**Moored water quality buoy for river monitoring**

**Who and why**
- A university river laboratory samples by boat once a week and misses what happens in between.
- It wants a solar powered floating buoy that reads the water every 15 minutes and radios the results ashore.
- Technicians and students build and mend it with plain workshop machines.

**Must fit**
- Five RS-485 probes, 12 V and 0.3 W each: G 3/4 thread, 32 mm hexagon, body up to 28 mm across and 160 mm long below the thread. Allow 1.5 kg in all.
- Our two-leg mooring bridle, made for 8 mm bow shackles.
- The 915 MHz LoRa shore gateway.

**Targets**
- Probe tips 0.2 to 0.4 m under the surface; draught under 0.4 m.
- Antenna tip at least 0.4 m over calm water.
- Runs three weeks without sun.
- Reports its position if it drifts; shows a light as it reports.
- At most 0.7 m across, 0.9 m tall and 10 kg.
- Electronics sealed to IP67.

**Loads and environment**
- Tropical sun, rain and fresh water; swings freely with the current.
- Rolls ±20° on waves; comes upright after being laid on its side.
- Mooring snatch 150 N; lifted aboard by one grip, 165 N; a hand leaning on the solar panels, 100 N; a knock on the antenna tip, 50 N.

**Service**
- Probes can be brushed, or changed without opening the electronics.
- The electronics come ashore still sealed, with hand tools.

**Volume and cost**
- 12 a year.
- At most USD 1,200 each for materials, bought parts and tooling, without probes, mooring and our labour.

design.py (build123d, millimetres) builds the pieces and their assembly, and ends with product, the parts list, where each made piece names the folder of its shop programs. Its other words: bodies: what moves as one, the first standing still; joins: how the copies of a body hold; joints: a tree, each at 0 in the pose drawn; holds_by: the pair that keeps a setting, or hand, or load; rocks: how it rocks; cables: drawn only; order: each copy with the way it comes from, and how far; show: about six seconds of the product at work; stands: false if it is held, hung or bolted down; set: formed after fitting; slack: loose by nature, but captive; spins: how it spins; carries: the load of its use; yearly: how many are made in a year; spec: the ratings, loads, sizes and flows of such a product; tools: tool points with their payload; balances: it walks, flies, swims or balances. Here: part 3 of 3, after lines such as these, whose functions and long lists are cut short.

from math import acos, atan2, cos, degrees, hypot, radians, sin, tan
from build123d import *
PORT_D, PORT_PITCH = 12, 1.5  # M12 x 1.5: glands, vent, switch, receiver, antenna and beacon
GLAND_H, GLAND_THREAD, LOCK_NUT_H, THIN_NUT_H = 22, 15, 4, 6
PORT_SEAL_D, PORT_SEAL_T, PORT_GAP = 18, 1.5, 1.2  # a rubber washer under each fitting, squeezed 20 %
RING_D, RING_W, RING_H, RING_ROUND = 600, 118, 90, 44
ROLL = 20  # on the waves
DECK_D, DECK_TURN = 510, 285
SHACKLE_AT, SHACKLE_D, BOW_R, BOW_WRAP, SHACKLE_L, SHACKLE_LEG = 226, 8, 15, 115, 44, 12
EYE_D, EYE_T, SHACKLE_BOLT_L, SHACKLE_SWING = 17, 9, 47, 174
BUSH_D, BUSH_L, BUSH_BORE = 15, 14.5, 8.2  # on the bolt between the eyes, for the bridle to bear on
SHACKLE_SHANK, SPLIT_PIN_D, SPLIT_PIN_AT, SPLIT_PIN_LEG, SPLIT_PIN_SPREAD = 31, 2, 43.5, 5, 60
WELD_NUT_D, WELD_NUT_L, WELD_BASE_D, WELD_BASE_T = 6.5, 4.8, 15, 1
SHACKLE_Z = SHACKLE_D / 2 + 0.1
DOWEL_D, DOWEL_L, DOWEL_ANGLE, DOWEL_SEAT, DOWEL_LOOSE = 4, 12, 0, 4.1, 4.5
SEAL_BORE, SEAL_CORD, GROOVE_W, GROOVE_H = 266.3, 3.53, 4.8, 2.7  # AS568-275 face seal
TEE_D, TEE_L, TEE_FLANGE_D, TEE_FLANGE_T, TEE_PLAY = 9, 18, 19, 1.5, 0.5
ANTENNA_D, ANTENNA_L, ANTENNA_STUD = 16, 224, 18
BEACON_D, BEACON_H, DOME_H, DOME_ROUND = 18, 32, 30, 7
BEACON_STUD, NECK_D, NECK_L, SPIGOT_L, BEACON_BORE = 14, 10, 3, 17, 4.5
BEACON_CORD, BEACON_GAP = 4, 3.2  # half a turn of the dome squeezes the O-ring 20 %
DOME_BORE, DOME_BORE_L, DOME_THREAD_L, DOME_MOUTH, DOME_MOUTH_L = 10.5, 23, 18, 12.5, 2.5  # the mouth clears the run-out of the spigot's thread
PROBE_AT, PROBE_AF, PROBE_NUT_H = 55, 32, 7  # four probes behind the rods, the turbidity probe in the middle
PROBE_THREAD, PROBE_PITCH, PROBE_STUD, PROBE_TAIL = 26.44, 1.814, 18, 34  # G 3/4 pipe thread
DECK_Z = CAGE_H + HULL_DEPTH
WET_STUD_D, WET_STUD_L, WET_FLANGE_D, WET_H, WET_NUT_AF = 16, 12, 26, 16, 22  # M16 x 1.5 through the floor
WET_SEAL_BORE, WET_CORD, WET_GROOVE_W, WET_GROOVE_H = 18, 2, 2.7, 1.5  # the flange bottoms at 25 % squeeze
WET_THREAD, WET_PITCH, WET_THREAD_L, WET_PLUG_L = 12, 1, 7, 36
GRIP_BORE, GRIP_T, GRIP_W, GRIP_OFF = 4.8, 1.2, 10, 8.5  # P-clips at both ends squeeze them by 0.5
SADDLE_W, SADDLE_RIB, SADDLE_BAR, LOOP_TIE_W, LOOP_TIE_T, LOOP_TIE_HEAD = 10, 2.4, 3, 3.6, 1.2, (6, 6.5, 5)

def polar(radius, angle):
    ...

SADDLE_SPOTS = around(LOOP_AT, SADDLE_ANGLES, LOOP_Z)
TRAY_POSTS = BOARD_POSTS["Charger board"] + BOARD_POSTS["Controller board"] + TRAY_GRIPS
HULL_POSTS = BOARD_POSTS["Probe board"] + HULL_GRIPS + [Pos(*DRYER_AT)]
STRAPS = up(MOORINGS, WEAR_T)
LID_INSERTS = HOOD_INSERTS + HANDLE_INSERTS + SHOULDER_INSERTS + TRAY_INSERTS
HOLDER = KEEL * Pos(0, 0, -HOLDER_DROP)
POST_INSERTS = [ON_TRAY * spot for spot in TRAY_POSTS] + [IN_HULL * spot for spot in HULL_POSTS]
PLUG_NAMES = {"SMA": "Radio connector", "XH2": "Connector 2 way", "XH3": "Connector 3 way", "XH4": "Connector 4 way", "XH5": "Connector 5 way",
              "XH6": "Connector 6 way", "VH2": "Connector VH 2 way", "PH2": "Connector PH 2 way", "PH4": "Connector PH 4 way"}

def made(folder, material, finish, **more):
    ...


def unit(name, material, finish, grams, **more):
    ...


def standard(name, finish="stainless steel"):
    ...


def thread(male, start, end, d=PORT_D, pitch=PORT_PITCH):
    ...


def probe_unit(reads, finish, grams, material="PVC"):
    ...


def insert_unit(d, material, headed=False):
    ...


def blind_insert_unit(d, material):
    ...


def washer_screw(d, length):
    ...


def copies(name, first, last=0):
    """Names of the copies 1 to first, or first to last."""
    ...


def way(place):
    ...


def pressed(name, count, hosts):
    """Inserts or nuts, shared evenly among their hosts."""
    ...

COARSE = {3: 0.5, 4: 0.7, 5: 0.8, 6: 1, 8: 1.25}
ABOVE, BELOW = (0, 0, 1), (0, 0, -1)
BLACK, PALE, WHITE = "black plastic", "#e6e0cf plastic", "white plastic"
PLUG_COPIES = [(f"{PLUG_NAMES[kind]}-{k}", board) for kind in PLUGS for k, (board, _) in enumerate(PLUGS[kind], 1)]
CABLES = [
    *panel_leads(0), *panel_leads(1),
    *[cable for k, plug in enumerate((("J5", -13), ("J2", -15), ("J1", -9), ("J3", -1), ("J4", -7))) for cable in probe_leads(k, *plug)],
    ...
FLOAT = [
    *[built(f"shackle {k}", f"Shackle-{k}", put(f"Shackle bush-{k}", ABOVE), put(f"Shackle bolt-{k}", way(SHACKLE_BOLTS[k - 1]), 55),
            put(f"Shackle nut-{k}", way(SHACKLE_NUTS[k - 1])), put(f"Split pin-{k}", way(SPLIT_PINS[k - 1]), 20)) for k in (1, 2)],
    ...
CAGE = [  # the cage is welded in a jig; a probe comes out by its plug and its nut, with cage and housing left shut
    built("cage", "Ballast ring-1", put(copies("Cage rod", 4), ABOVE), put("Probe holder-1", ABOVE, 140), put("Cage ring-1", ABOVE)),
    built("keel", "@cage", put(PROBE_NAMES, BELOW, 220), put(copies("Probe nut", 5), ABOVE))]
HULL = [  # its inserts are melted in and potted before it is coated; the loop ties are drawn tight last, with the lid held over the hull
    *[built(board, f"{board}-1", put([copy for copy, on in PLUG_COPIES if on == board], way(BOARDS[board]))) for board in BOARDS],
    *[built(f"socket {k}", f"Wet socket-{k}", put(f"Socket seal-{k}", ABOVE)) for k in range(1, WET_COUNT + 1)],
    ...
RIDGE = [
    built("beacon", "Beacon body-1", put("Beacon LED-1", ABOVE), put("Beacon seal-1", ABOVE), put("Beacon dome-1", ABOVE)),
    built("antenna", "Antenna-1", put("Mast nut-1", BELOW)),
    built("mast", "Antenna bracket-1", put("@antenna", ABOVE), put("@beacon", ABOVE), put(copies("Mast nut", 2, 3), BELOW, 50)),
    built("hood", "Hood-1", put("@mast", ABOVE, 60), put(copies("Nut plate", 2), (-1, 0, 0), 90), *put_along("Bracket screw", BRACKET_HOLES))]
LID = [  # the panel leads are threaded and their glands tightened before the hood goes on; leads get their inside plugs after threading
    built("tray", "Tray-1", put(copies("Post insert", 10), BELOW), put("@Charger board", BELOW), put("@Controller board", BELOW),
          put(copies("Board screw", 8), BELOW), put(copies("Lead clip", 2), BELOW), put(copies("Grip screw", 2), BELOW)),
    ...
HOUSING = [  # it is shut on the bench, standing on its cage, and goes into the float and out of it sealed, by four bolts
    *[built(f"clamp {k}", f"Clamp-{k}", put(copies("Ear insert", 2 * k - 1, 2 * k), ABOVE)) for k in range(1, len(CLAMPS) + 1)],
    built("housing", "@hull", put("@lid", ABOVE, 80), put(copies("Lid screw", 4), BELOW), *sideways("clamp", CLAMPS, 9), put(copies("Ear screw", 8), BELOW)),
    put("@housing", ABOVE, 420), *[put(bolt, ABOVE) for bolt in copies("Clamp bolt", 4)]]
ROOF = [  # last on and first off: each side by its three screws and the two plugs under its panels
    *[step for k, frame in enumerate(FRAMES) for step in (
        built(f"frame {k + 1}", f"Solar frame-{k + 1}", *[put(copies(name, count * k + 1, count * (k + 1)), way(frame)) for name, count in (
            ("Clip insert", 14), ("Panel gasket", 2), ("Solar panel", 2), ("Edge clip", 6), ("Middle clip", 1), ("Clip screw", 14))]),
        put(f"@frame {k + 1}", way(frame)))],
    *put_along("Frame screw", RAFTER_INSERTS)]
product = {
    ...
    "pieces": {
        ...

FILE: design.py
        "Socket face": made("socket_face", "ASA", BLACK),
        "Deck": made("deck", "HDPE", WHITE),
        "Backing plate": made("backing_plate", "stainless steel 316", "stainless steel"),
        "Wear plate": made("wear_plate", "stainless steel 316", "stainless steel"),
        "Clamp": made("clamp", "ASA", "#e4e4d8 plastic"),
        "Handle": made("handle", "ASA", BLACK),
        "Hood": made("hood", "ASA", "#2c2c2e plastic"),
        "Antenna bracket": made("antenna_bracket", "aluminium 5052-H32", "aluminium"),
        "Nut plate": made("nut_plate", "stainless steel 316", "stainless steel"),
        "Beacon body": made("beacon_body", "PVC", "#dcc8b8 plastic",
                            threads=[thread(True, -NECK_L, -BEACON_STUD), thread(True, BEACON_H + NECK_L, BEACON_H + SPIGOT_L)]),
        "Beacon dome": made("beacon_dome", "acrylic", WHITE, threads=[thread(False, DOME_MOUTH_L, DOME_THREAD_L)]),
        "Rafter": made("rafter", "ASA", BLACK),
        "Solar frame": made("solar_frame", "ASA", BLACK),
        "Panel gasket": made("panel_gasket", "foam", "black foam"),
        "Edge clip": made("edge_clip", "ASA", PALE),
        "Middle clip": made("middle_clip", "ASA", PALE),
        "Cage ring": made("cage_ring", "stainless steel 316", "stainless steel"),
        "Cage rod": made("cage_rod", "stainless steel 316", "stainless steel"),
        "Probe holder": made("probe_holder", "stainless steel 316", "stainless steel"),
        "Ballast ring": made("ballast_ring", "stainless steel 316", "stainless steel"),
        "Cradle": made("cradle", "ASA", "grey plastic"),
        "Battery pad": made("battery_pad", "foam", "black foam"),
        "Battery strap": made("battery_strap", "aluminium 5052-H32", "aluminium"),
        "Tray": made("tray", "ASA", "grey plastic"),
        "Charger board": made("charger_board", "FR4", "#1c6b3c plastic"),
        "Probe board": made("probe_board", "FR4", "#1c6b3c plastic"),
        "Controller board": made("controller_board", "FR4", "#1c6b3c plastic"),
        "Life ring": unit("life ring 600 mm, orange polyethylene shell with a rigid core", "HDPE", "#ff6428 plastic", 1600),
        "Tie": unit("cable tie 7.6 x 450, UV-stable nylon", "PA6", "#f4e6d4 plastic", 6),
        "Eye strap": unit("marine eye strap 12 x 38, for M5", "stainless steel 316", "stainless steel", 7),
        "Clamp nut": unit(f"tee nut M6 with ribbed barrel {TEE_D} x {TEE_L}, flange {TEE_FLANGE_D}", "stainless steel 316", "stainless steel", 8,
                          threads=[thread(False, -TEE_FLANGE_T, TEE_L, 6, 1)]),
        "Shackle": unit("bow shackle 8 mm, bolt type, WLL 500 kg", "stainless steel 316", "stainless steel", 58),
        "Shackle bush": unit(f"nylon spacer {BUSH_BORE} x {BUSH_D} x {BUSH_L}", "PA6", PALE, 2),
        "Solar panel": unit("solar panel 6 V 2 W, 120 x 110, epoxy on laminate, with keyed IP67 socket", "FR4", "#56546a plastic", 62),
        "Antenna": unit("fibreglass antenna 915 MHz 3 dBi, M12 stud, coaxial lead", "FR4", BLACK, 70, threads=[thread(True, 0, -ANTENNA_STUD)]),
        "Main switch": unit("latching push switch 24 V 3 A, IP67, M12, with boot", "PA6", BLACK, 12, threads=[thread(True, 0, -12)]),
        "Vent": unit("PTFE membrane vent M12, IP68", "PA6", BLACK, 4, threads=[thread(True, 0, -10)]),
        "Satellite receiver": unit("GNSS receiver puck 3.3 V 0.12 W, UART, IP67, M12 stud", "ABS", BLACK, 25, threads=[thread(True, 0, -11)]),
        "Lock nut": unit("gland lock nut M12 x 1.5", "PA6", WHITE, 1, threads=[thread(False, 0, LOCK_NUT_H)]),
        "Battery": unit("lithium-ion battery pack 1S8P 18650, 3.7 V 20.8 Ah, with protection, thermistor and 5 A fuse, on a sheathed 3-core lead",
                        "steel", "#2a62b8 plastic", 390),
        "Desiccant": unit("silica gel cartridge 20 g", "PP", "#e0a040 plastic", 30),
        "pH probe": probe_unit("pH", "#2850a0 plastic", 90),
        "Oxygen probe": probe_unit("optical dissolved oxygen", BLACK, 95),
        "Conductivity probe": probe_unit("conductivity", BLACK, 75),
        "Turbidity probe": probe_unit("turbidity", "dark grey plastic", 140),
        "Temperature probe": probe_unit("temperature", "stainless steel", 60, "stainless steel 316"),
        "Radio connector": unit("SMA board jack with its crimp plug", "brass", "brass", 5),
        **{name: unit(f"JST {kind[:2]} {kind[2]}-way board connector with its keyed plug, {dict(PH=2, XH=3, VH=10)[kind[:2]]} A", "PA6", WHITE,
                      0.3 * int(kind[2])) for kind, name in PLUG_NAMES.items() if kind != "SMA"},
        "Wet socket": unit("M12 4-pole bulkhead socket, M16 x 1.5, potted lead, IP68 mated or open, 4 A", "stainless steel 316", "stainless steel", 24,
                           threads=[thread(True, 0, -WET_STUD_L, WET_STUD_D), thread(False, WET_H, WET_H - WET_THREAD_L - 2, WET_THREAD, WET_PITCH)]),
        "Wet plug": unit("M12 4-pole moulded plug with stainless coupling screw, IP68, 4 A", "PA6", BLACK, 14,
                         threads=[thread(True, 0, -WET_THREAD_L, WET_THREAD, WET_PITCH)]),
        "Socket nut": {**standard("serrated lock nut M16 x 1.5"), "threads": [thread(False, 0, LOCK_NUT_H, WET_STUD_D)]},
        "Probe nut": unit("back nut G 3/4", "PVC", "dark grey plastic", 4, threads=[thread(False, 0, PROBE_NUT_H, PROBE_THREAD, PROBE_PITCH)]),
        "Lead clip": unit(f"nylon P-clip {GRIP_BORE} mm, for M3", "PA6", WHITE, 0.6),
        "Loop tie": unit(f"releasable cable tie {LOOP_TIE_W} x 100, nylon", "PA6", WHITE, 0.5),
        "Gland": unit("cable gland M12 x 1.5, long thread 15, IP68, for leads of 3 to 6.5", "PA6", WHITE, 4, threads=[thread(True, 0, -GLAND_THREAD)]),
        "Port seal": unit(f"sealing washer {PORT_D} x {PORT_SEAL_D} x {PORT_SEAL_T}", "rubber EPDM", "black rubber", 0.2),
        **{f"{name} seal": {**standard(f"ORING {bore}x{cord}", "black rubber"), "material": "rubber EPDM"}
           for name, bore, cord in (("Lid", SEAL_BORE, SEAL_CORD), ("Beacon", NECK_D, BEACON_CORD), ("Socket", WET_SEAL_BORE, WET_CORD))},
        "Beacon LED": standard("LED 5", "yellow plastic"),
        "Dowel": standard(f"ISO2338 {DOWEL_D}x{DOWEL_L}"),
        "Shackle bolt": {**standard(f"shackle bolt M8 x {SHACKLE_BOLT_L}, plain shank {SHACKLE_SHANK}, drilled for a split pin"),
                         "threads": [thread(True, -SHACKLE_SHANK, -SHACKLE_BOLT_L, SHACKLE_D, COARSE[SHACKLE_D])]},
        "Shackle nut": standard("ISO7040 M8"),
        "Split pin": {**standard(f"split pin {SPLIT_PIN_D} x 14, ISO 1234"), "set": True},
        "Weld nut": {**standard(f"weld nut M5 with round base {WELD_BASE_D} x {WELD_BASE_T}, barrel {WELD_NUT_D} x {WELD_NUT_L}"),
                     "threads": [thread(False, -WELD_BASE_T, WELD_NUT_L, 5, COARSE[5])]},
        "Mast nut": standard("ISO4035 M12x1.5"),
        # All screws have a nylon patch against shaking loose, as liquid lockers craze ASA; named by their standard alone
        "Clamp bolt": washer_screw(6, 20),
        "Ear screw": washer_screw(5, 30),
        "Lid screw": washer_screw(5, 20),
        "Cage screw": washer_screw(5, 12),
        "Strap screw": standard("ISO7380 M5x10"),
        "Bracket screw": standard("ISO7380 M5x20"),
        "Frame screw": standard("ISO7380 M4x20"),
        "Handle screw": standard("ISO7380 M4x16"),
        "Rafter screw": standard("ISO4762 M4x12"),
        "Cradle screw": standard("ISO4762 M4x10"),
        "Clip screw": standard("ISO10642 M3x12"),
        "Board screw": standard("ISO4762 M3x6"),
        **{f"{name} screw": standard("ISO4762 M3x8") for name in ("Desiccant", "Grip")},
        **{f"{name} screw": standard("ISO7380 M4x10") for name in ("Hood", "Tray")},
        # Inserts under water or awash are 316, like their screws
        "Hull insert": blind_insert_unit(5, "stainless steel"),
        "Insert seal": unit("marine epoxy potting resin", "resin", BLACK, 0.1),
        "Boss insert": blind_insert_unit(4, "brass"),
        **{f"{name} insert": insert_unit(5, "stainless steel", headed=True) for name in ("Flange", "Ear")},
        **{f"{name} insert": insert_unit(d, "brass") for d, names in ((4, ("Lid", "Rafter")), (3, ("Clip", "Post"))) for name in names},
    },
    "bodies": {"buoy": ["Hull-1"],
               "front shackle": ["Shackle-1", "Shackle bolt-1", "Shackle bush-1", "Shackle nut-1", "Split pin-1"],
               "rear shackle": ["Shackle-2", "Shackle bolt-2", "Shackle bush-2", "Shackle nut-2", "Split pin-2"]},
    "joins": [
        *pressed("Flange insert", 4, ["Lid flange-1"]), *pressed("Ear insert", 8, copies("Clamp", 4)), *pressed("Hull insert", 8, ["Hull-1"]),
        *pressed("Boss insert", 2, ["Hull-1"]), *pressed("Lid insert", len(LID_INSERTS), ["Lid-1"]), *pressed("Rafter insert", 6, copies("Rafter", 6)),
        *pressed("Post insert", len(POST_INSERTS), ["Tray-1"] * len(TRAY_POSTS) + ["Hull-1"] * len(HULL_POSTS)),
        *pressed("Clip insert", 28, copies("Solar frame", 2)), *pressed("Clamp nut", 4, ["Deck-1"]),
        *[[nut, f"Backing plate-{k // 2 + 1}", "weld"] for k, nut in enumerate(copies("Weld nut", 4))],  # projection welded
        *[[rod, plate, "weld"] for rod in copies("Cage rod", 4) for plate in ("Cage ring-1", "Probe holder-1", "Ballast ring-1")],  # TIG, all round
        ["Hull flange-1", "Hull-1", "glue"], ["Lid flange-1", "Lid-1", "glue"], ["Dowel-1", "Hull flange-1", "glue"],  # epoxy
        ["Socket face-1", "Hull-1", "glue"],  # epoxy, over its whole upper side
        ["Beacon LED-1", "Beacon body-1", "glue"],  # the epoxy also fills the bore round its lead; drawn open
        ["Battery pad-1", "Battery strap-1", "glue"],
        *[[seal, "Hull-1", "glue"] for seal in copies("Insert seal", 8)],
        *[[tie, "Hull-1", "tie"] for tie in copies("Loop tie", len(SADDLE_SPOTS))],
        *[[tie, held, "tie"] for tie in copies("Tie", 4) for held in ("Life ring-1", "Deck-1")],
        *[[copy, f"{board}-1", "solder"] for copy, board in PLUG_COPIES]],  # only the socket is soldered, and its plug pulls out
    "joints": [{"name": f"{name} swing", "type": "hinge", "on": "buoy", "moves": name, "at": list((place * Pos(0, 0, SHACKLE_Z)).position),
                "axis": way(place * Rot(90, 0, 0)), "range": [0, SHACKLE_SWING], "slack": True,
                "holds_by": "load"}  # the mooring line lifts it; left alone it falls back onto the deck
               for name, place in zip(("front shackle", "rear shackle"), STRAPS)],
    "balances": True,
    "stands": False,
    "rocks": {"axis": [1, 0, 0], "centre": [0, 0, DECK_Z], "range": [-ROLL, ROLL]},
    "spins": {"axis": [0, 0, 1], "at": [0, 0, DECK_Z]},
    "cables": CABLES,
    "order": FLOAT + CAGE + HULL + RIDGE + LID + HOUSING + ROOF,
    "show": [
        {"move": {"rock": 12, "spin": 20, "front shackle swing": 100}, "seconds": 1.2},
        {"move": {"rock": -12, "spin": 55, "front shackle swing": 20, "rear shackle swing": 100}, "seconds": 1.6},
        {"light": True, "seconds": 0.6},
        {"move": {"rock": 7, "spin": 20, "front shackle swing": 60, "rear shackle swing": 20}, "seconds": 1.5},
        {"move": {"rock": 0, "spin": 0, "front shackle swing": 0, "rear shackle swing": 0}, "seconds": 1.2}],
    "tools": [{"on": "Probe holder-1", "at": list(HOLDER.position), "payload_kg": 1.5}],
    "carries": [{"on": ["Probe holder-1"], "newtons": 15}],
    "spec": {"size": [RING_D, RING_D, None], "volts": 3.7, "watts": 2.5, "ip": 67,
             "grams": 7700,
             "loads": [{"on": "Eye strap-1", "newtons": 150, "way": [*(round(v, 3) for v in polar(1, DECK_TURN)), 0]},  # a snatch of the mooring
                       {"on": "Handle-1", "newtons": 165, "way": list(ABOVE)},  # swung aboard by one handle
                       {"on": "Solar frame-1", "newtons": 100, "way": list(BELOW)},  # a hand leans on the roof
                       {"on": "Antenna-1", "newtons": 50, "way": [-1, 0, 0]}]},  # a knock
}
